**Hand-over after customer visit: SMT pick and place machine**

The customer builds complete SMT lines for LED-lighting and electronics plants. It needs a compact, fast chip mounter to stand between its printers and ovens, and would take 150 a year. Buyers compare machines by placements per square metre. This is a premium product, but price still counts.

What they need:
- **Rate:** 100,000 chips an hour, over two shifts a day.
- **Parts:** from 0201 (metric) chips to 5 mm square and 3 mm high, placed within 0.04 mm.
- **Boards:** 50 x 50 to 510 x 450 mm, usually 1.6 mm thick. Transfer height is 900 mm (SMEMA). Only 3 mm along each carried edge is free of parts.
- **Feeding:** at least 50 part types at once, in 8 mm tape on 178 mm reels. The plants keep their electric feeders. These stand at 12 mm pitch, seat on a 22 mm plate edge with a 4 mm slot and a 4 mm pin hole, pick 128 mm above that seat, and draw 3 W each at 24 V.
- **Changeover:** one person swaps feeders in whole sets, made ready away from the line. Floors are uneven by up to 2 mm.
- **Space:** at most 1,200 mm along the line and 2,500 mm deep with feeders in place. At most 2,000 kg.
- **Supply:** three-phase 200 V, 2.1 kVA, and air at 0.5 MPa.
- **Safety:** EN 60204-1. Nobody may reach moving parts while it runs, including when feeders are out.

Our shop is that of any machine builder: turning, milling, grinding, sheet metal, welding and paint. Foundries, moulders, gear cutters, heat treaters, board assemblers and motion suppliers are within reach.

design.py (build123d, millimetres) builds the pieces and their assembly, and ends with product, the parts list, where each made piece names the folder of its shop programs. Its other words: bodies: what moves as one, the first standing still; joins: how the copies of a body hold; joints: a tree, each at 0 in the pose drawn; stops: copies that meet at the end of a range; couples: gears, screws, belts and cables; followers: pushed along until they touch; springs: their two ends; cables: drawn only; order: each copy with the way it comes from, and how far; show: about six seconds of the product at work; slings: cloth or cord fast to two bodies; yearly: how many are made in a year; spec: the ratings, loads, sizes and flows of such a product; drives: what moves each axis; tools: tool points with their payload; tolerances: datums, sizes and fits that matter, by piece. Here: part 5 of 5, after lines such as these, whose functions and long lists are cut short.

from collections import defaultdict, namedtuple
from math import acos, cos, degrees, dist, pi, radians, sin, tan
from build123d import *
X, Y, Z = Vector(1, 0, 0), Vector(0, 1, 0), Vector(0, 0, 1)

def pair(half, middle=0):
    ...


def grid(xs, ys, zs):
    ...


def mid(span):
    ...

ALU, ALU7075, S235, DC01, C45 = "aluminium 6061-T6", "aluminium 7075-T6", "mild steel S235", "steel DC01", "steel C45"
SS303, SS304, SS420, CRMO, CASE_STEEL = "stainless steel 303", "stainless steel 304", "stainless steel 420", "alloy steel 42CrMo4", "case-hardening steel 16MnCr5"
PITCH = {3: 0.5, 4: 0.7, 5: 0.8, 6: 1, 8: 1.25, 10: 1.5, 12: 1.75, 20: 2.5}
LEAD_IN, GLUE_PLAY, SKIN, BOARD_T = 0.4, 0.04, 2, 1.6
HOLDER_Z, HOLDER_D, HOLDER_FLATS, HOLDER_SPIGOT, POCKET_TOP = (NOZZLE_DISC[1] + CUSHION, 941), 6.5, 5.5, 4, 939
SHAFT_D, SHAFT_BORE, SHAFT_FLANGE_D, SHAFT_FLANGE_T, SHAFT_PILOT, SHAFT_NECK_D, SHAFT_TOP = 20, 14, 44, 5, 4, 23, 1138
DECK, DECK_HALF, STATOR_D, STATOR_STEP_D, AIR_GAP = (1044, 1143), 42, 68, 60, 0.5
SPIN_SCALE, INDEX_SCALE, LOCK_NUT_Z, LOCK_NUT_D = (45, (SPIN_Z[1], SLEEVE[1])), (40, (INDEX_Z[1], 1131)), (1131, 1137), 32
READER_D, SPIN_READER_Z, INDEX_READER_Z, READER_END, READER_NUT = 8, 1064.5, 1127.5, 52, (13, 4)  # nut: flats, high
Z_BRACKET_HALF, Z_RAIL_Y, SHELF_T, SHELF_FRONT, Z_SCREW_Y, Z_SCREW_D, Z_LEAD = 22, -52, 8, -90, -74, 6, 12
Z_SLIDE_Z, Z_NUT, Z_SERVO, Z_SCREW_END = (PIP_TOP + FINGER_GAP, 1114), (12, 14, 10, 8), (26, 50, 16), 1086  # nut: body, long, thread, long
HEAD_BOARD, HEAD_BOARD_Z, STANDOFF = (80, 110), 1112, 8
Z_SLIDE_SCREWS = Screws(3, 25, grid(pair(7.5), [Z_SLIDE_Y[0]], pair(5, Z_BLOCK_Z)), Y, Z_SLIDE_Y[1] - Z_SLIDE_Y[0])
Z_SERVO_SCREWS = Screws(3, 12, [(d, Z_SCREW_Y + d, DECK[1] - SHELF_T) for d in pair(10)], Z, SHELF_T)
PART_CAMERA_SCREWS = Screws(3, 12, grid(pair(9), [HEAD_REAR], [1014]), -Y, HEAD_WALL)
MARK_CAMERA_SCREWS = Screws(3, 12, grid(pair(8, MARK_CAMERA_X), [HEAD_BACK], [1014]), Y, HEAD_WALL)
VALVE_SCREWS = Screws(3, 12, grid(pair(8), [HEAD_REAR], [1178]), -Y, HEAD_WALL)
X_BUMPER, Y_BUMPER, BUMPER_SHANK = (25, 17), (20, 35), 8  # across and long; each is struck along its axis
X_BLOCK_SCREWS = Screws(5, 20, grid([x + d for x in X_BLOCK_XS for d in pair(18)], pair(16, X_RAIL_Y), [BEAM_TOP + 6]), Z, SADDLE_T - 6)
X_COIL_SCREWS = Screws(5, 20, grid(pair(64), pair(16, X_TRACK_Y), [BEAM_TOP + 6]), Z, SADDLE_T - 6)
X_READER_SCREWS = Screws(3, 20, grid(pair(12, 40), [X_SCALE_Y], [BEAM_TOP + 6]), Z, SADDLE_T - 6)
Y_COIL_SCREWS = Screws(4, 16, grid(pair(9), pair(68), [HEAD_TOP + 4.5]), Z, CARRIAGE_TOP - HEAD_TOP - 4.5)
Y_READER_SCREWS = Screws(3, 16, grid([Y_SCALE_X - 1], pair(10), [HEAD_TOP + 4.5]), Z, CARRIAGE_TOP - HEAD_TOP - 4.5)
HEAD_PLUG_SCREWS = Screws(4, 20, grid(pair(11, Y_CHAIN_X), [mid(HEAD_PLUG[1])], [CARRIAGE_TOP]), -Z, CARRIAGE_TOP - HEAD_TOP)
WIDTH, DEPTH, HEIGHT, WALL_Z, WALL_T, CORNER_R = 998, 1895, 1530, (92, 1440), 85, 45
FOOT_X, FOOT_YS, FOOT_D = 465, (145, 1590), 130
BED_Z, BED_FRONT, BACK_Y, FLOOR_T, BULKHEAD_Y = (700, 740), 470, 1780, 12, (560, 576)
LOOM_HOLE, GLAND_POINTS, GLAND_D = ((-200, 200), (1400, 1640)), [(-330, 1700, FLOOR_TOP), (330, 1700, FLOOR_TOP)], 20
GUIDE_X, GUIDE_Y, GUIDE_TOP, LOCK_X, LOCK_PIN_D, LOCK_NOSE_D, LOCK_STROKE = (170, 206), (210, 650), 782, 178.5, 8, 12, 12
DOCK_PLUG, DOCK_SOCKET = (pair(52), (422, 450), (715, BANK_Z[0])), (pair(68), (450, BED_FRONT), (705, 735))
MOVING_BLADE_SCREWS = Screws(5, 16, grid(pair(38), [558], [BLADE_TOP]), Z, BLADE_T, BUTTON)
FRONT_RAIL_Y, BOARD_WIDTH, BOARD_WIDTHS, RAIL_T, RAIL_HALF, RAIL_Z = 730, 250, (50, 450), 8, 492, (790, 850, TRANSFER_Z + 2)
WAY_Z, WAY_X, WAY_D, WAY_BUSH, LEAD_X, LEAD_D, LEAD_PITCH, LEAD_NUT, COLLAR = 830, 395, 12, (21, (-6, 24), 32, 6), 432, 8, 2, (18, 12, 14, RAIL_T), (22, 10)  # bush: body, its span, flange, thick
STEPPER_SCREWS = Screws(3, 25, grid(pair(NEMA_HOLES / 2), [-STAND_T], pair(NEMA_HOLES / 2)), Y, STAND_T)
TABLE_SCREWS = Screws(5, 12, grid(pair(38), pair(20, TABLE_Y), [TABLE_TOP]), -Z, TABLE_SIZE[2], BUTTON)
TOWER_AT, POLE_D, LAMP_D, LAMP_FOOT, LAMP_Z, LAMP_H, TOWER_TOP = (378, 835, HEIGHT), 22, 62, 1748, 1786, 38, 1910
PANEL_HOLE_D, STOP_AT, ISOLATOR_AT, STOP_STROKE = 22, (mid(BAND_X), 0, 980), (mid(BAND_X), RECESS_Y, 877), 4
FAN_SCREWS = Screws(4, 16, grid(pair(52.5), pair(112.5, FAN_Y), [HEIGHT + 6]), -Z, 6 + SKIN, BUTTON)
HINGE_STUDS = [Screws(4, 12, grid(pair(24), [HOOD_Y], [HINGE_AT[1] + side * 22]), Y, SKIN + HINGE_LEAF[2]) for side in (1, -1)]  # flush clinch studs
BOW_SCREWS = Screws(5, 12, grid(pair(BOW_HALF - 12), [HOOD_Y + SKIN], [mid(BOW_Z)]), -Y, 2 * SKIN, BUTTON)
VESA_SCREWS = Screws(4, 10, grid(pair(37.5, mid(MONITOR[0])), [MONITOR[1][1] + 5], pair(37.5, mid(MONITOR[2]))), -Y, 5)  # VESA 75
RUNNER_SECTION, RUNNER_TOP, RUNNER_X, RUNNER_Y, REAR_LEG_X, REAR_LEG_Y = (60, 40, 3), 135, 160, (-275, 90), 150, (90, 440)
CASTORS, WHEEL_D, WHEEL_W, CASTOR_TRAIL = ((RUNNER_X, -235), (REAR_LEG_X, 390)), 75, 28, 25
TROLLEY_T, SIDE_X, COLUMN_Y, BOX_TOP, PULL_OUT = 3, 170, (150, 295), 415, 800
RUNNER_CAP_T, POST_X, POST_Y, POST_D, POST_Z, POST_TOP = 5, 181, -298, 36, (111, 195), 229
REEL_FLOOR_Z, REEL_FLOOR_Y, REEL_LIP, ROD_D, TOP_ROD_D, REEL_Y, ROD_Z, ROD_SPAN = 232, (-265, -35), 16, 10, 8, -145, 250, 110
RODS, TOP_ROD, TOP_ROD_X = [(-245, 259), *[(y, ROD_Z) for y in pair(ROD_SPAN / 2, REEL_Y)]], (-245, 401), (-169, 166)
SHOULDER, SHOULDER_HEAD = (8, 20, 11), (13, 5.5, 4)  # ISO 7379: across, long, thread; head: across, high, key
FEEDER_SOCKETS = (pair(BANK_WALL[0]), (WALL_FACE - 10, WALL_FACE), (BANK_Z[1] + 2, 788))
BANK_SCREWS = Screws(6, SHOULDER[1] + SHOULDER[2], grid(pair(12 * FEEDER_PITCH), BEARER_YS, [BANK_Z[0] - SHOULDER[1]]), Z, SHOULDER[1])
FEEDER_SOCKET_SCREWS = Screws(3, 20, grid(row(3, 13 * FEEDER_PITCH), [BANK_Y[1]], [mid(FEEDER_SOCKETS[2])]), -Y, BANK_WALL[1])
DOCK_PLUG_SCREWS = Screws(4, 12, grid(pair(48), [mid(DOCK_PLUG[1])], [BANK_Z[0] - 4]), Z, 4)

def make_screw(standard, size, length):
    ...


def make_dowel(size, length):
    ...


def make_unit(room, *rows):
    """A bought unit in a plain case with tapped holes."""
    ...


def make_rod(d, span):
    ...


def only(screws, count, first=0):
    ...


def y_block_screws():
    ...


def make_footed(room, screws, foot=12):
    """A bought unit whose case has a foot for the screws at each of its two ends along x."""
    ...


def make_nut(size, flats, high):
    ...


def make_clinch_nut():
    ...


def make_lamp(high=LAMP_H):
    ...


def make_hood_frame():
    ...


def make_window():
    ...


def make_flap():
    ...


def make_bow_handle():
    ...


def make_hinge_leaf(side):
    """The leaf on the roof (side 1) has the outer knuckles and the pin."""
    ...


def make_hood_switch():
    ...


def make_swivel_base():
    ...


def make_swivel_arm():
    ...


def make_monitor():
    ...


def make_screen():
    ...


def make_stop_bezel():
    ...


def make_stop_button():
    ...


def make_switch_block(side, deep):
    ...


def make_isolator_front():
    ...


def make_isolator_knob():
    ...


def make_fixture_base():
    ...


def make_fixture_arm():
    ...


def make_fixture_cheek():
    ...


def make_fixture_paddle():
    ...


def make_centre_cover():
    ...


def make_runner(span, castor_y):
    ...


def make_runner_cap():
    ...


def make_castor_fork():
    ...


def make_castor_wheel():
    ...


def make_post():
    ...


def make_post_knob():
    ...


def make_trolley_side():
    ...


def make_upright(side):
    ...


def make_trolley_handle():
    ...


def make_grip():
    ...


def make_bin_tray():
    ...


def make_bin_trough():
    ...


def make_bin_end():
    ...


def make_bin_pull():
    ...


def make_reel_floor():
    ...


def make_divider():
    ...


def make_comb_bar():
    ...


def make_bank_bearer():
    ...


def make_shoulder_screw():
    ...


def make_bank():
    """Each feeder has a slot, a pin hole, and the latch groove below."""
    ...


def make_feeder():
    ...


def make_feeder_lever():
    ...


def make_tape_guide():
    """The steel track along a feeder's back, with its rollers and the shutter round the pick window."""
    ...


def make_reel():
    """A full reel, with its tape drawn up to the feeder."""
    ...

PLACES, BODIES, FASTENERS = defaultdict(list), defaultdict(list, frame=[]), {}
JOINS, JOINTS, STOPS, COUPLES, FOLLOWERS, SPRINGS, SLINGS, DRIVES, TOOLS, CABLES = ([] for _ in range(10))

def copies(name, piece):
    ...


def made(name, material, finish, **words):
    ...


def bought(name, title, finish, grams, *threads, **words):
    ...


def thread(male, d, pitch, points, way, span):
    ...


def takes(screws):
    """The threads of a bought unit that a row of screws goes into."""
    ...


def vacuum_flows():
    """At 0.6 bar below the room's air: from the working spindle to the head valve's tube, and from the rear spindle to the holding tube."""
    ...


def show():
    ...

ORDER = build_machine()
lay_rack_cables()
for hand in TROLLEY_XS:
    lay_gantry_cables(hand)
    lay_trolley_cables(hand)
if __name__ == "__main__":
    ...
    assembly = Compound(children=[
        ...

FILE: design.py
        *copies("Green lamp", make_lamp()),  # Green lamp
        *copies("Yellow lamp", make_lamp()),  # Yellow lamp
        *copies("Red lamp", make_lamp()),  # Red lamp
        *copies("Tower cap", make_lamp(TOWER_TOP - LAMP_Z - 3 * LAMP_H)),  # Tower cap
        *copies("Tower nut", make_nut(POLE_D, 30, 6)),  # Tower nut
        *copies("Hood frame", make_hood_frame()),  # Hood frame
        *copies("Flap", make_flap()),  # Flap
        *copies("Window", make_window()),  # Window
        *copies("Bow handle", make_bow_handle()),  # Bow handle
        *copies("Hinge leaf", make_hinge_leaf(1)),  # Hinge leaf
        *copies("Hinge wing", make_hinge_leaf(-1)),  # Hinge wing
        *copies("Hinge stud", make_rod(HINGE_STUDS[0].size, (0, HINGE_STUDS[0].length))),  # Hinge stud
        *copies("Hinge nut", make_nut(4, 7, 3.2)),  # Hinge nut
        *copies("Clinch nut", make_clinch_nut()),  # Clinch nut
        *copies("Hood switch", make_hood_switch()),  # Hood switch
        *copies("Swivel base", make_swivel_base()),  # Swivel base
        *copies("Swivel arm", make_swivel_arm()),  # Swivel arm
        *copies("Monitor", make_monitor()),  # Monitor
        *copies("Screen", make_screen()),  # Screen
        *copies("Stop bezel", make_stop_bezel()),  # Stop bezel
        *copies("Stop button", make_stop_button()),  # Stop button
        *copies("Stop contacts", make_switch_block(30, 40)),  # Stop contacts
        *copies("Isolator front", make_isolator_front()),  # Isolator front
        *copies("Isolator knob", make_isolator_knob()),  # Isolator knob
        *copies("Isolator block", make_switch_block(56, 60)),  # Isolator block
        *copies("Fixture base", make_fixture_base()),  # Fixture base
        *copies("Fixture arm", make_fixture_arm()),  # Fixture arm
        *copies("Fixture cheek", make_fixture_cheek()),  # Fixture cheek
        *copies("Fixture paddle", make_fixture_paddle()),  # Fixture paddle
        *copies("Centre cover", make_centre_cover()),  # Centre cover
        *copies("Trolley side", make_trolley_side()),  # Trolley side
        *copies("Reel floor", make_reel_floor()),  # Reel floor
        *copies("Divider", make_divider()),  # Divider
        *copies("Reel rod", make_rod(ROD_D, pair(SIDE_X))),  # Reel rod

        *copies("Top rod", make_rod(TOP_ROD_D, TOP_ROD_X)),  # Top rod
        *copies("Comb bar", make_comb_bar()),  # Comb bar
        *copies("Bank bearer", make_bank_bearer()),  # Bank bearer
        *copies("Bin tray", make_bin_tray()),  # Bin tray
        *copies("Runner", make_runner(RUNNER_Y, CASTORS[0][1])),  # Runner
        *copies("Rear leg", make_runner(REAR_LEG_Y, CASTORS[1][1])),  # Rear leg
        *copies("Runner cap", make_runner_cap()),  # Runner cap
        *copies("Left upright", make_upright(-1)),  # Left upright
        *copies("Right upright", make_upright(1)),  # Right upright
        *copies("Castor fork", make_castor_fork()),  # Castor fork
        *copies("Castor wheel", make_castor_wheel()),  # Castor wheel
        *copies("Post", make_post()),  # Post
        *copies("Post foot", make_rod(32, (0, 35))),  # Post foot
        *copies("Post knob", make_post_knob()),  # Post knob
        *copies("Trolley handle", make_trolley_handle()),  # Trolley handle
        *copies("Handle nut", make_nut(6, 10, 5.2)),  # Handle nut
        *copies("Handle grip", make_grip()),  # Handle grip
        *copies("Bin trough", make_bin_trough()),  # Bin trough
        *copies("Bin end", make_bin_end()),  # Bin end
        *copies("Bin pull", make_bin_pull()),  # Bin pull
        *copies("Bank", make_bank()),  # Bank
        *copies("Shoulder screw", make_shoulder_screw()),  # Shoulder screw
        *copies("Feeder sockets", make_unit(FEEDER_SOCKETS, FEEDER_SOCKET_SCREWS)),  # Feeder sockets
        *copies("Dock plug", make_footed(DOCK_PLUG, DOCK_PLUG_SCREWS, 9)),  # Dock plug
        *copies("Reel", make_reel()),  # Reel
        *copies("Feeder", make_feeder()),  # Feeder
        *copies("Feeder lever", make_feeder_lever()),  # Feeder lever
        *copies("Tape guide", make_tape_guide()),  # Tape guide
        *copies("Dowel 3x8", make_dowel(3, 8)),  # Dowel 3x8
        *copies("Dowel 3x10", make_dowel(3, 10)),  # Dowel 3x10
        *copies("Dowel 4x12", make_dowel(4, 12)),  # Dowel 4x12
        *copies("Dowel 5x20", make_dowel(5, 20)),  # Dowel 5x20
        *copies("Dowel 6x20", make_dowel(6, 20)),  # Dowel 6x20
        *copies("Dowel 10x30", make_dowel(10, 30)),  # Dowel 10x30
        *copies("Set screw M3x4", make_screw("ISO4026", 3, 4)),  # Set screw M3x4
        *copies("Set screw M6x16", make_screw("ISO4026", 6, 16)),  # Set screw M6x16
        *copies("Screw M3x6", make_screw("ISO4762", 3, 6)),  # Screw M3x6
        *copies("Screw M3x8", make_screw("ISO4762", 3, 8)),  # Screw M3x8
        *copies("Screw M3x10", make_screw("ISO4762", 3, 10)),  # Screw M3x10
        *copies("Screw M3x12", make_screw("ISO4762", 3, 12)),  # Screw M3x12
        *copies("Screw M3x16", make_screw("ISO4762", 3, 16)),  # Screw M3x16
        *copies("Screw M3x20", make_screw("ISO4762", 3, 20)),  # Screw M3x20
        *copies("Screw M3x25", make_screw("ISO4762", 3, 25)),  # Screw M3x25
        *copies("Screw M4x6", make_screw("ISO4762", 4, 6)),  # Screw M4x6
        *copies("Screw M4x8", make_screw("ISO4762", 4, 8)),  # Screw M4x8
        *copies("Screw M4x10", make_screw("ISO4762", 4, 10)),  # Screw M4x10
        *copies("Screw M4x12", make_screw("ISO4762", 4, 12)),  # Screw M4x12
        *copies("Screw M4x16", make_screw("ISO4762", 4, 16)),  # Screw M4x16
        *copies("Screw M4x20", make_screw("ISO4762", 4, 20)),  # Screw M4x20
        *copies("Screw M5x12", make_screw("ISO4762", 5, 12)),  # Screw M5x12
        *copies("Screw M5x16", make_screw("ISO4762", 5, 16)),  # Screw M5x16
        *copies("Screw M5x20", make_screw("ISO4762", 5, 20)),  # Screw M5x20
        *copies("Screw M6x10", make_screw("ISO4762", 6, 10)),  # Screw M6x10
        *copies("Screw M6x12", make_screw("ISO4762", 6, 12)),  # Screw M6x12
        *copies("Screw M6x16", make_screw("ISO4762", 6, 16)),  # Screw M6x16
        *copies("Screw M6x20", make_screw("ISO4762", 6, 20)),  # Screw M6x20
        *copies("Screw M6x25", make_screw("ISO4762", 6, 25)),  # Screw M6x25
        *copies("Screw M6x30", make_screw("ISO4762", 6, 30)),  # Screw M6x30
        *copies("Screw M6x50", make_screw("ISO4762", 6, 50)),  # Screw M6x50
        *copies("Screw M12x70", make_screw("ISO4762", 12, 70)),  # Screw M12x70
        *copies("Button screw M3x4", make_screw("ISO7380", 3, 4)),  # Button screw M3x4
        *copies("Button screw M3x6", make_screw("ISO7380", 3, 6)),  # Button screw M3x6
        *copies("Button screw M3x10", make_screw("ISO7380", 3, 10)),  # Button screw M3x10
        *copies("Button screw M4x6", make_screw("ISO7380", 4, 6)),  # Button screw M4x6
        *copies("Button screw M4x8", make_screw("ISO7380", 4, 8)),  # Button screw M4x8
        *copies("Button screw M4x10", make_screw("ISO7380", 4, 10)),  # Button screw M4x10
        *copies("Button screw M4x16", make_screw("ISO7380", 4, 16)),  # Button screw M4x16
        *copies("Button screw M4x20", make_screw("ISO7380", 4, 20)),  # Button screw M4x20
        *copies("Button screw M5x10", make_screw("ISO7380", 5, 10)),  # Button screw M5x10
        *copies("Button screw M5x12", make_screw("ISO7380", 5, 12)),  # Button screw M5x12
        *copies("Button screw M5x16", make_screw("ISO7380", 5, 16)),  # Button screw M5x16
        *copies("Button screw M6x10", make_screw("ISO7380", 6, 10)),  # Button screw M6x10
        *copies("Button screw M6x35", make_screw("ISO7380", 6, 35)),  # Button screw M6x35
    ])

STANDOFF_THREADS = thread(True, 3, PITCH[3], [(0, 0, 0)], -Z, (0, 6)) + thread(False, 3, PITCH[3], [(0, 0, STANDOFF)], -Z, (0, 6))
WHITE, DARK, GREY = "#e4e4e2 paint", "#3c3d40 paint", "#66686b paint"
X_MOTOR, Y_MOTOR = (f"iron-core linear motor 200 V, {rated} N rated, {peak} N peak, with thermistor" for rated, peak in ((200, 550), (120, 350)))
CARRIER, BUMPER_STUD = "one-piece flexible cable carrier 36 x 20 with end brackets", thread(True, 6, PITCH[6], [(0, 0, 0)], -Z, (0, BUMPER_SHANK))
X_BUFFER, DECK_BEARING = "urethane stopper 25 x 17, M6", "sealed angular contact ball bearing 71804, 20 x 32 x 7, matched back to back for 100 N of preload"
WIDTH_DRIVE = "NEMA 17 stepper motor 24 V 1.5 A with lead screw Tr8 x 2 and nut"
TOWER = "three-tier LED signal tower 24 V 3 W on its pole"
PANEL_NECK, PANEL_SOCKET = (thread(male, PANEL_HOLE_D, 1, [(0, 0, 0)], -Z, (SKIN, 12 + SKIN * (not male))) for male in (True, False))
FEEDER = "electric tape feeder for 8 mm tape, 24 V 3 W"
product = {
    "name": "Chip mounter",
    "yearly": 150,
    "pieces": {
        **made("Turret", ALU7075, "aluminium"),
        **bought("Spindle bush", "oil-filled sintered bronze bush 5 x 7 x 9", "brass", 1.2, material="sintered bronze"),
        **made("Spindle", SS420, "stainless steel", threads=thread(False, 3, PITCH[3], [(0, 0, HOLDER_Z[1])], Z, (0, HOLDER_SPIGOT + 1))),
        **made("Spindle spring", SS304, "stainless steel"),
        **made("Nozzle holder", "phosphor bronze", "phosphor bronze", threads=thread(True, 3, PITCH[3], [(0, 0, HOLDER_Z[1])], Z, (1, HOLDER_SPIGOT))),
        **made("Nozzle spring", SS304, "stainless steel"),
        **made("Nozzle", SS303, "blackened steel"),
        **bought("Fine tip", "antistatic zirconia tip, bore 0.1", "black plastic", 0.04),
        **bought("Chip tip", "antistatic zirconia tip, bore 0.25", "black plastic", 0.04),
        **bought("Wide tip", "antistatic zirconia tip, bore 0.6", "black plastic", 0.04),
        **made("Turret shaft", CRMO, "steel", threads=thread(True, SHAFT_D, 1, [(0, 0, 0)], Z, (LOCK_NUT_Z[0] - 2, SHAFT_TOP))),
        "Turret inner ring": {"bought": "BEARING 6804"},
        "Turret outer ring": {"bought": "BEARING 6804"},
        **bought("Deck inner ring", DECK_BEARING, "steel", 7, material="bearing steel 100Cr6"),
        **bought("Deck outer ring", DECK_BEARING, "steel", 11, material="bearing steel 100Cr6"),
        **made("Long spacer", SS303, "stainless steel"),
        **made("Short spacer", SS303, "stainless steel"),
        **made("Sun sleeve", CASE_STEEL, "steel"),
        **made("Sun ring", CASE_STEEL, "steel"),
        **made("Scissor spring", SS304, "stainless steel"),
        **made("Sun collar", ALU, "aluminium"),
        **bought("Spin rotor", "frameless servo motor 200 V 50 W, 0.5 N m, 68 x 36 x 13", "steel", 60),
        **bought("Spin stator", "frameless servo motor 200 V 50 W, 0.5 N m, 68 x 36 x 13", "copper", 150),
        **bought("Spin scale", "magnetic encoder ring 45 x 36", "blackened steel", 25, material="steel"),
        **bought("Spin reader", "magnetic encoder head 5 V, 17 bit, M8 x 1", "black plastic", 6, thread(True, READER_D, 1, [(0, 0, 0)], Z, (0, 26))),
        **bought("Index rotor", "frameless servo motor 200 V 100 W, 1.2 N m, 68 x 20 x 18", "steel", 110),
        **bought("Index stator", "frameless servo motor 200 V 100 W, 1.2 N m, 68 x 20 x 18", "copper", 260),
        **bought("Index scale", "optical encoder drum 40 x 20", "aluminium", 25, material="aluminium 6061-T6"),
        **bought("Index reader", "optical encoder head 5 V, 20 bit, M8 x 1", "black plastic", 6, thread(True, READER_D, 1, [(0, 0, 0)], Z, (0, 26))),
        "Reader nut": {"bought": "ISO4035 M8x1"},
        **bought("Lock nut", "precision lock nut M20 x 1", "blackened steel", 22, thread(False, SHAFT_D, 1, [(0, 0, 0)], Z, LOCK_NUT_Z)),
        **made("Deck", ALU, "aluminium", threads=thread(False, READER_D, 1, grid([0], [DECK_HALF], (SPIN_READER_Z, INDEX_READER_Z)), -Y, (0, 8))),
        **made("Head cap", ALU, "aluminium"),
        **made("Distributor", "phosphor bronze", "phosphor bronze"),
        **made("Hold tube", SS304, "stainless steel"),
        **made("Place tube", SS304, "stainless steel"),
        **bought("Vacuum fitting", "twin push-in union for 6 and 4 mm tube", "black plastic", 6),
        **made("Z bracket", ALU, "aluminium"),
        **bought("Z rail", "miniature guide rail 9 x 75", "steel", 27),
        "Z stop": {"bought": "ISO4762 M3x6"},
        **bought("Z block", "miniature guide block 9", "steel", 16, takes(Z_SLIDE_SCREWS)),
        **made("Z slide", ALU7075, "aluminium", threads=thread(False, Z_NUT[2], 1, [(0, Z_SCREW_Y, Z_SLIDE_Z[1])], -Z, (0, Z_NUT[3] + 2))),
        **bought("Z servo", "servo motor 200 V 30 W, 0.095 N m, with encoder and ball screw 6 x 12", "black plastic", 160, takes(Z_SERVO_SCREWS)),
        **bought("Z ball screw", "servo motor 200 V 30 W, 0.095 N m, with encoder and ball screw 6 x 12", "steel", 23),
        **bought("Z ball nut", "servo motor 200 V 30 W, 0.095 N m, with encoder and ball screw 6 x 12", "steel", 12, thread(True, Z_NUT[2], 1, [(0, 0, 0)], -Z, (0, Z_NUT[3]))),
        **made("Head plate", ALU, "aluminium"),
        **made("Camera plate", ALU, "aluminium"),
        **bought("Part camera", "part camera 24 V with prism and coaxial light", "black plastic", 190, takes(PART_CAMERA_SCREWS)),
        **bought("Mark camera", "mark camera 24 V with lens and ring light", "black plastic", 130, takes(MARK_CAMERA_SCREWS)),
        **bought("Head valve", "fast vacuum and blow-off valve 24 V 2 W with filter and vacuum sensor", "#8d9094 plastic", 25, takes(VALVE_SCREWS)),
        **made("Head board", "FR4", "green plastic"),
        **bought("Head standoff", "hexagon spacer M3 x 8, male-female", "brass", 1.4, STANDOFF_THREADS),
        **made("Cross member", S235, DARK),
        **bought("X rail", "linear guide rail 20 x 908", "steel", 2000),
        **bought("X track", X_MOTOR, "blackened steel", 3400),
        **bought("X scale", "self-adhesive linear scale, 1 micrometre", "brass", 17, material="steel"),
        **made("Saddle", ALU, "aluminium"),
        **bought("X block", "sealed linear guide block 20", "steel", 300, takes(only(X_BLOCK_SCREWS, 4))),
        **bought("X coil", X_MOTOR, "black plastic", 900, takes(X_COIL_SCREWS)),
        **bought("X reader", "linear encoder head 5 V with home and limit sensors", "black plastic", 20, takes(X_READER_SCREWS)),
        **bought("X dog", X_BUFFER, "#d9a441 plastic", 16, BUMPER_STUD),
        **bought("X stopper", X_BUFFER, "#d9a441 plastic", 16, BUMPER_STUD),
        **bought("X chain", CARRIER, "black plastic", 340, material="TPE"),
        **made("Chain arm", S235, "zinc steel"),
        **made("Beam", "aluminium A356", "aluminium"),
        **bought("Junction box", "junction box with keyed plugs", "#8d9094 plastic", 90),
        **bought("Y rail", "linear guide rail 15 x 990", "steel", 1430),
        **bought("Y track", Y_MOTOR, "blackened steel", 2100),
        **bought("Y scale", "self-adhesive linear scale, 1 micrometre", "brass", 13, material="steel"),
        **bought("Y stopper", "urethane stopper 20 x 35, M6", "#d9a441 plastic", 18, BUMPER_STUD),
        **made("Stop bracket", ALU, "aluminium"),
        **bought("Left Y chain", CARRIER, "black plastic", 340, material="TPE"),
        **bought("Right Y chain", CARRIER, "black plastic", 340, material="TPE"),
        **made("Carriage", ALU, "aluminium"),
        **bought("Y block", "sealed linear guide block 15", "steel", 180, takes(y_block_screws())),
        **bought("Y coil", Y_MOTOR, "black plastic", 700, takes(Y_COIL_SCREWS)),
        **bought("Y reader", "linear encoder head 5 V with home and limit sensors", "black plastic", 20, takes(Y_READER_SCREWS)),
        **bought("Head plug", "keyed hybrid plug for power, signals, vacuum and air", "#8d9094 plastic", 60, takes(HEAD_PLUG_SCREWS)),
        **made("Left frame", S235, DARK),
        **made("Right frame", S235, DARK),
        **made("Floor plate", S235, DARK, threads=thread(False, GLAND_D, 1.5, GLAND_POINTS, -Z, (0, FLOOR_T))),
        **made("Bulkhead", S235, DARK),
        **made("Bed", S235, DARK),
        **made("Foot pad", S235, DARK),
        **made("Seat pad", S235, DARK),
        **made("Bed pad", S235, DARK),
        **bought("Levelling foot", "levelling foot 130, M20 x 78", GREY, 1200, thread(True, 20, PITCH[20], [(0, 0, 0)], Z, (32, 110))),
        "Foot nut": {"bought": "ISO4032 M20"},
        **made("Tape chute", DC01, "#8d9094 paint"),
        **bought("Dock socket", "floating docking socket 24 V 10 A with bus and guard contacts", "black plastic", 90),
        **made("Fixed blade", "tool steel O1", "steel"),
        **made("Moving blade", "tool steel O1", "steel"),
        **bought("Cutter cylinder", "twin-rod air cylinder 32 x 32", "aluminium", 660),
        **bought("Cutter piston", "twin-rod air cylinder 32 x 32", "steel", 400, takes(MOVING_BLADE_SCREWS)),
        **made("Dock guide", C45, "blackened steel", threads=thread(False, LOCK_NOSE_D, 1, [(LOCK_X, mid(GUIDE_Y), GUIDE_TOP)], -Z, (0, 9.9))),
        **bought("Lock cylinder", "locating pin air cylinder 12 x 12, M12 x 1", "aluminium", 30, thread(True, LOCK_NOSE_D, 1, [(0, 0, 0)], -Z, (0, 8))),
        **bought("Lock piston", "locating pin air cylinder 12 x 12, M12 x 1", "steel", 14),
        **bought("Table cylinder", "twin-rod air cylinder 20 x 22", "aluminium", 560),
        **bought("Table piston", "twin-rod air cylinder 20 x 22", "steel", 220, takes(TABLE_SCREWS)),
        **made("Support table", S235, "blackened steel"),
        **bought("Support pin", "board support pin on a pot magnet", "steel", 35),
        **made("Reject cup", ALU, "aluminium"),
        **made("Conveyor rail", ALU, "aluminium", threads=thread(False, LEAD_NUT[2], 1, grid(pair(LEAD_X), [0], [WAY_Z]), -Y, (0, RAIL_T))),
        "Pulley inner ring": {"bought": "BEARING 6802"},
        "Pulley outer ring": {"bought": "BEARING 6802"},
        **made("Drive pulley", SS303, "stainless steel"),
        **bought("Idler stud", "flanged idler 24 x 2.5 on a ball bearing, M6 stud", "steel", 4, thread(True, 6, PITCH[6], [(0, 0, 0)], -Z, (0, 7))),
        **bought("Idler", "flanged idler 24 x 2.5 on a ball bearing, M6 stud", "steel", 6),
        **made("Belt strip", SS304, "stainless steel"),
        **bought("Belt", "endless antistatic stretch belt 2 x 1 x 1880", "#2f6b45 plastic", 5, material="TPU"),
        **made("Rail lip", SS304, "stainless steel"),
        **bought("Board sensor", "reflex light sensor 24 V", "black plastic", 12),
        **made("Conveyor stand", ALU, "aluminium"),
        **bought("Stand bush", "oil-filled sintered bronze bush 5 x 22 x 10", "brass", 25, material="sintered bronze"),
        **bought("Guide rod", "hardened ground shaft 12 g6 x 548", "chrome", 487),
        **bought("Stop collar", "clamp collar 12", "blackened steel", 20),
        **bought("Linear bush", "linear ball bush with pilot and square flange LMKP12UU", "steel", 66),
        **bought("Lead nut", WIDTH_DRIVE, "brass", 22, thread(True, LEAD_NUT[2], 1, [(0, 0, 0)], -Z, (0, LEAD_NUT[3]))),
        **bought("Width motor", WIDTH_DRIVE, "black plastic", 290, takes(STEPPER_SCREWS)),
        **bought("Lead screw", WIDTH_DRIVE, "steel", 190),
        **bought("Conveyor motor", "NEMA 17 stepper motor 24 V 1.5 A, 0.5 N m", "black plastic", 290, takes(STEPPER_SCREWS)),
        **bought("Conveyor motor shaft", "NEMA 17 stepper motor 24 V 1.5 A, 0.5 N m", "steel", 8),
        **made("Hexagon shaft", SS303, "stainless steel"),
        **bought("Controller", "industrial PC 24 V 90 W with motion, vision and RS-485 cards", "aluminium", 7000),
        **bought("Vacuum pump", "dry vacuum pump 200 V 200 W, 80 l/min, with filter", "#8d9094 paint", 10000),
        **made("Rack plate", "galvanised steel DX51D", "zinc steel"),
        **bought("Servo amplifier", "five-axis servo amplifier 200 V, 15 A peak, with safe torque off", "black plastic", 5500),
        **bought("Stepper driver", "three-axis stepper driver 24 V 2 A", "black plastic", 450),
        **bought("Power supply", "power supply 200 V to 24 V 25 A with fused outputs", "aluminium", 2100),
        **bought("Mains filter", "three-phase mains filter 16 A with earth stud", "steel", 900),
        **bought("Breaker", "three-pole circuit breaker 15 A", "#d8d8d4 plastic", 450),
        **bought("Contactor", "three-pole contactor 18 A, coil 24 V", "#8d9094 plastic", 480),
        **bought("Safety relay", "two-channel safety relay 24 V", "#e0b818 plastic", 280),
        **made("IO board", "FR4", "green plastic"),
        **bought("Standoff", "hexagon spacer M3 x 8, male-female", "brass", 1.4, STANDOFF_THREADS),
        **made("Service bracket", S235, "zinc steel"),
        **bought("Air unit", "filter regulator 0.5 MPa with dump valve and four 24 V 1 W valves", "#8d9094 plastic", 1500),
        **bought("Cable gland", "cable gland M20 x 1.5", "#8d9094 plastic", 12, thread(True, GLAND_D, 1.5, [(0, 0, 0)], -Z, (0, 10))),
        **made("Pillar cheek", DC01, WHITE),
        **made("Notched cheek", DC01, WHITE),
        **made("Left band", DC01, WHITE),
        **made("Right upper band", DC01, WHITE),
        **made("Right lower band", DC01, WHITE),
        **made("Isolator plate", DC01, WHITE),
        **made("Left liner", DC01, WHITE),
        **made("Right liner", DC01, WHITE),
        **made("Leg liner", DC01, WHITE),
        **made("Rear cheek", DC01, WHITE),
        **made("Rear band", DC01, WHITE),
        **made("Rear liner", DC01, WHITE),
        **made("Upper panel", DC01, WHITE),
        **made("Lower panel", DC01, WHITE),
        **made("Blanking plate", DC01, GREY),
        **made("Rear cover", DC01, WHITE),
        **made("Rear door", DC01, WHITE),
        **made("Left roof side", DC01, WHITE),
        **made("Right roof side", DC01, WHITE),
        **made("Roof", DC01, WHITE),
        **bought("Fan tray", "twin fan 120, 24 V 6 W", "black plastic", 380, takes(FAN_SCREWS)),
        **bought("Filter cover", "filter cover for two 120 fans", "black plastic", 160),
        **bought("Tower pole", TOWER, "white plastic", 220, thread(True, POLE_D, 1, [(0, 0, 0)], -Z, (0, 14))),
        **bought("Green lamp", TOWER, "#3cc08c plastic", 60),
        **bought("Yellow lamp", TOWER, "#e6c81e plastic", 60),
        **bought("Red lamp", TOWER, "#c8202a plastic", 60),
        **bought("Tower cap", TOWER, "white plastic", 20),
        **bought("Tower nut", "lock nut M22 x 1", "zinc steel", 18, thread(False, POLE_D, 1, [(0, 0, 0)], Z, (0, 6))),
        **made("Hood frame", DC01, DARK),
        **made("Flap", DC01, WHITE),
        **made("Window", "PC", "#1c1e20 clear"),
        **bought("Bow handle", "bow handle 176, M5", "black plastic", 85, takes(BOW_SCREWS)),
        **bought("Hinge leaf", "torque hinge 9 N m", "stainless steel", 85),
        **bought("Hinge wing", "torque hinge 9 N m", "stainless steel", 70),
        "Hinge stud": {"bought": "STUD M4x12"},
        "Hinge nut": {"bought": "ISO4032 M4"},
        "Clinch nut": {"bought": "CLINCH M5"},
        **bought("Hood switch", "inductive safety switch 24 V, two channels", "#e0b818 plastic", 50),
        **bought("Swivel base", "friction swivel bracket, VESA 75", "black paint", 130),
        **bought("Swivel arm", "friction swivel bracket, VESA 75", "black paint", 600),
        **bought("Monitor", "15 inch touch monitor 24 V 20 W", "black plastic", 3000, takes(VESA_SCREWS)),
        **bought("Screen", "15 inch touch monitor 24 V 20 W", "#1d2f5e plastic", 300),
        **bought("Stop bezel", "latching emergency stop button 22", "#e0b818 plastic", 14, PANEL_NECK),
        **bought("Stop button", "latching emergency stop button 22", "#c8202a plastic", 18),
        **bought("Stop contacts", "contact block, two break contacts, 24 V 2 A", "black plastic", 30, PANEL_SOCKET),
        **bought("Isolator front", "lockable isolator handle 66", "black plastic", 45, PANEL_NECK),
        **bought("Isolator knob", "lockable isolator handle 66", "black plastic", 40),
        **bought("Isolator block", "three-pole load switch 200 V 25 A", "#8d9094 plastic", 170, PANEL_SOCKET),
        **made("Fixture base", ALU, "aluminium"),
        **made("Fixture arm", ALU, "aluminium"),
        **made("Fixture cheek", ALU, "aluminium"),
        **made("Fixture paddle", ALU, "aluminium"),
        **made("Centre cover", DC01, WHITE),
        **made("Trolley side", S235, WHITE),
        **made("Reel floor", DC01, WHITE),
        **made("Divider", DC01, WHITE),
        **made("Reel rod", S235, WHITE),
        **made("Top rod", S235, WHITE),
        **made("Comb bar", S235, WHITE),
        **made("Bank bearer", S235, WHITE),
        **made("Bin tray", DC01, WHITE),
        **made("Runner", S235, WHITE),
        **made("Rear leg", S235, WHITE),
        **made("Runner cap", S235, WHITE),
        **made("Left upright", S235, WHITE),
        **made("Right upright", S235, WHITE),
        **bought("Castor fork", "swivel castor 75, 60 kg", "black paint", 260),
        **bought("Castor wheel", "swivel castor 75, 60 kg", "black plastic", 140),
        **bought("Post", "push-down floor stopper", "#b4b7b9 paint", 520),
        **bought("Post foot", "push-down floor stopper", "#66686b plastic", 35),
        **bought("Post knob", "push-down floor stopper", "#66686b plastic", 20),
        **made("Trolley handle", SS304, "stainless steel"),
        "Handle nut": {"bought": "ISO4032 M6"},
        **bought("Handle grip", "push-on grip for 22 mm tube", "black rubber", 22, material="rubber"),
        **made("Bin trough", DC01, GREY),
        **made("Bin end", DC01, GREY),
        **bought("Bin pull", "snap-in flush pull 114 x 36", "white plastic", 14, material="ABS"),
        **made("Bank", ALU, "aluminium"),
        **bought("Shoulder screw", "shoulder screw ISO 7379, 8 x 20, M6", "blackened steel", 14, thread(True, BANK_SCREWS.size, PITCH[BANK_SCREWS.size], [(0, 0, 0)], -Z, (SHOULDER[1], BANK_SCREWS.length))),
        **bought("Feeder sockets", "contact strip for 28 feeders, 24 V 8 A and bus", "black plastic", 70, takes(FEEDER_SOCKET_SCREWS)),
        **bought("Dock plug", "floating docking plug 24 V 10 A with bus and guard contacts", "black plastic", 90),
        **bought("Reel", "reel 178 of chips in 8 mm paper tape", "white plastic", 150, prop=True),
        **bought("Feeder", FEEDER, "black plastic", 1250),
        **bought("Feeder lever", FEEDER, "#b4b7b9 plastic", 8),
        **bought("Tape guide", FEEDER, "stainless steel", 45),
        **FASTENERS},
    "bodies": BODIES, "joins": JOINS, "joints": JOINTS, "stops": STOPS, "couples": COUPLES, "followers": FOLLOWERS,
    "springs": SPRINGS, "slings": SLINGS, "drives": DRIVES, "tools": TOOLS,
    # Pieces that share close dowels are set up on a gauge, and the dowel holes are finish-reamed through both.
    "tolerances": {"together": [["Saddle", "Beam"], ["Head plate", "Deck"], ["Head plate", "Carriage"], ["Deck", "Z bracket"], ["Turret", "Turret shaft"]]},
    # 200 V three-phase, 2.1 kVA: gland, isolator, 15 A breaker, filter; two contactors in series feed the servo amplifiers.
    #   Ahead of the contactors: the vacuum pump (1 A) and the 24 V supply. Each mains cable has its earth core; the base is bonded at a screw of its own.
    # 24 V, 25 A, from that supply by fused outputs: PC and monitor 4.6 A, stepper driver 4.5 A, safety relay and contactor coils 0.5 A,
    #   the rack's IO board 2.2 A (its branch feeds the two head boards), and 3.5 A through each docking plug to a trolley's IO board and feeders.
    # 5 V: each board's own converter, 0.5 A; the encoders take theirs from the amplifiers.
    # Each head has one five-axis amplifier: X (two coils, 12 A peak), Y (4 A), turret (3 A), spin (1.5 A) and Z (1 A), with their encoders.
    #   Seven high-flex lines (gantry motors, head motors, encoders, 24 V with bus, camera link, vacuum, blow-off air) lie side by side
    #   in the X chain to the junction box, and in the Y chain to the head plug. The PC's motion bus runs on from amplifier to amplifier to the stepper driver.
    #   No axis has a brake: the amplifiers brake the level axes, and its spring lifts a spindle.
    # Head board: head valve, vacuum sensor and camera lights. Rack IO board: fans, tower, air valves (tables, cutters, locks) and board sensors.
    # Stepper driver: conveyor motor and the two width motors. RS-485 runs from head to head past the PC and the IO boards; each bank has a bus of its own.
    # Stop button, hood switch and the docking plugs' guard contacts feed the safety relay, which drops both contactors and the air's dump valve.
    "cables": CABLES,
    "order": ORDER,
    "show": show(),
    "spec": {"size": [2 * FOOT_X + FOOT_D, DEPTH - POST_Y + POST_D / 2, TOWER_TOP], "grams": 1760000, "volts": 200, "watts": 2100, "mates": [["Swivel arm-1", "VESA 75"]],
             "flows": vacuum_flows()},
}
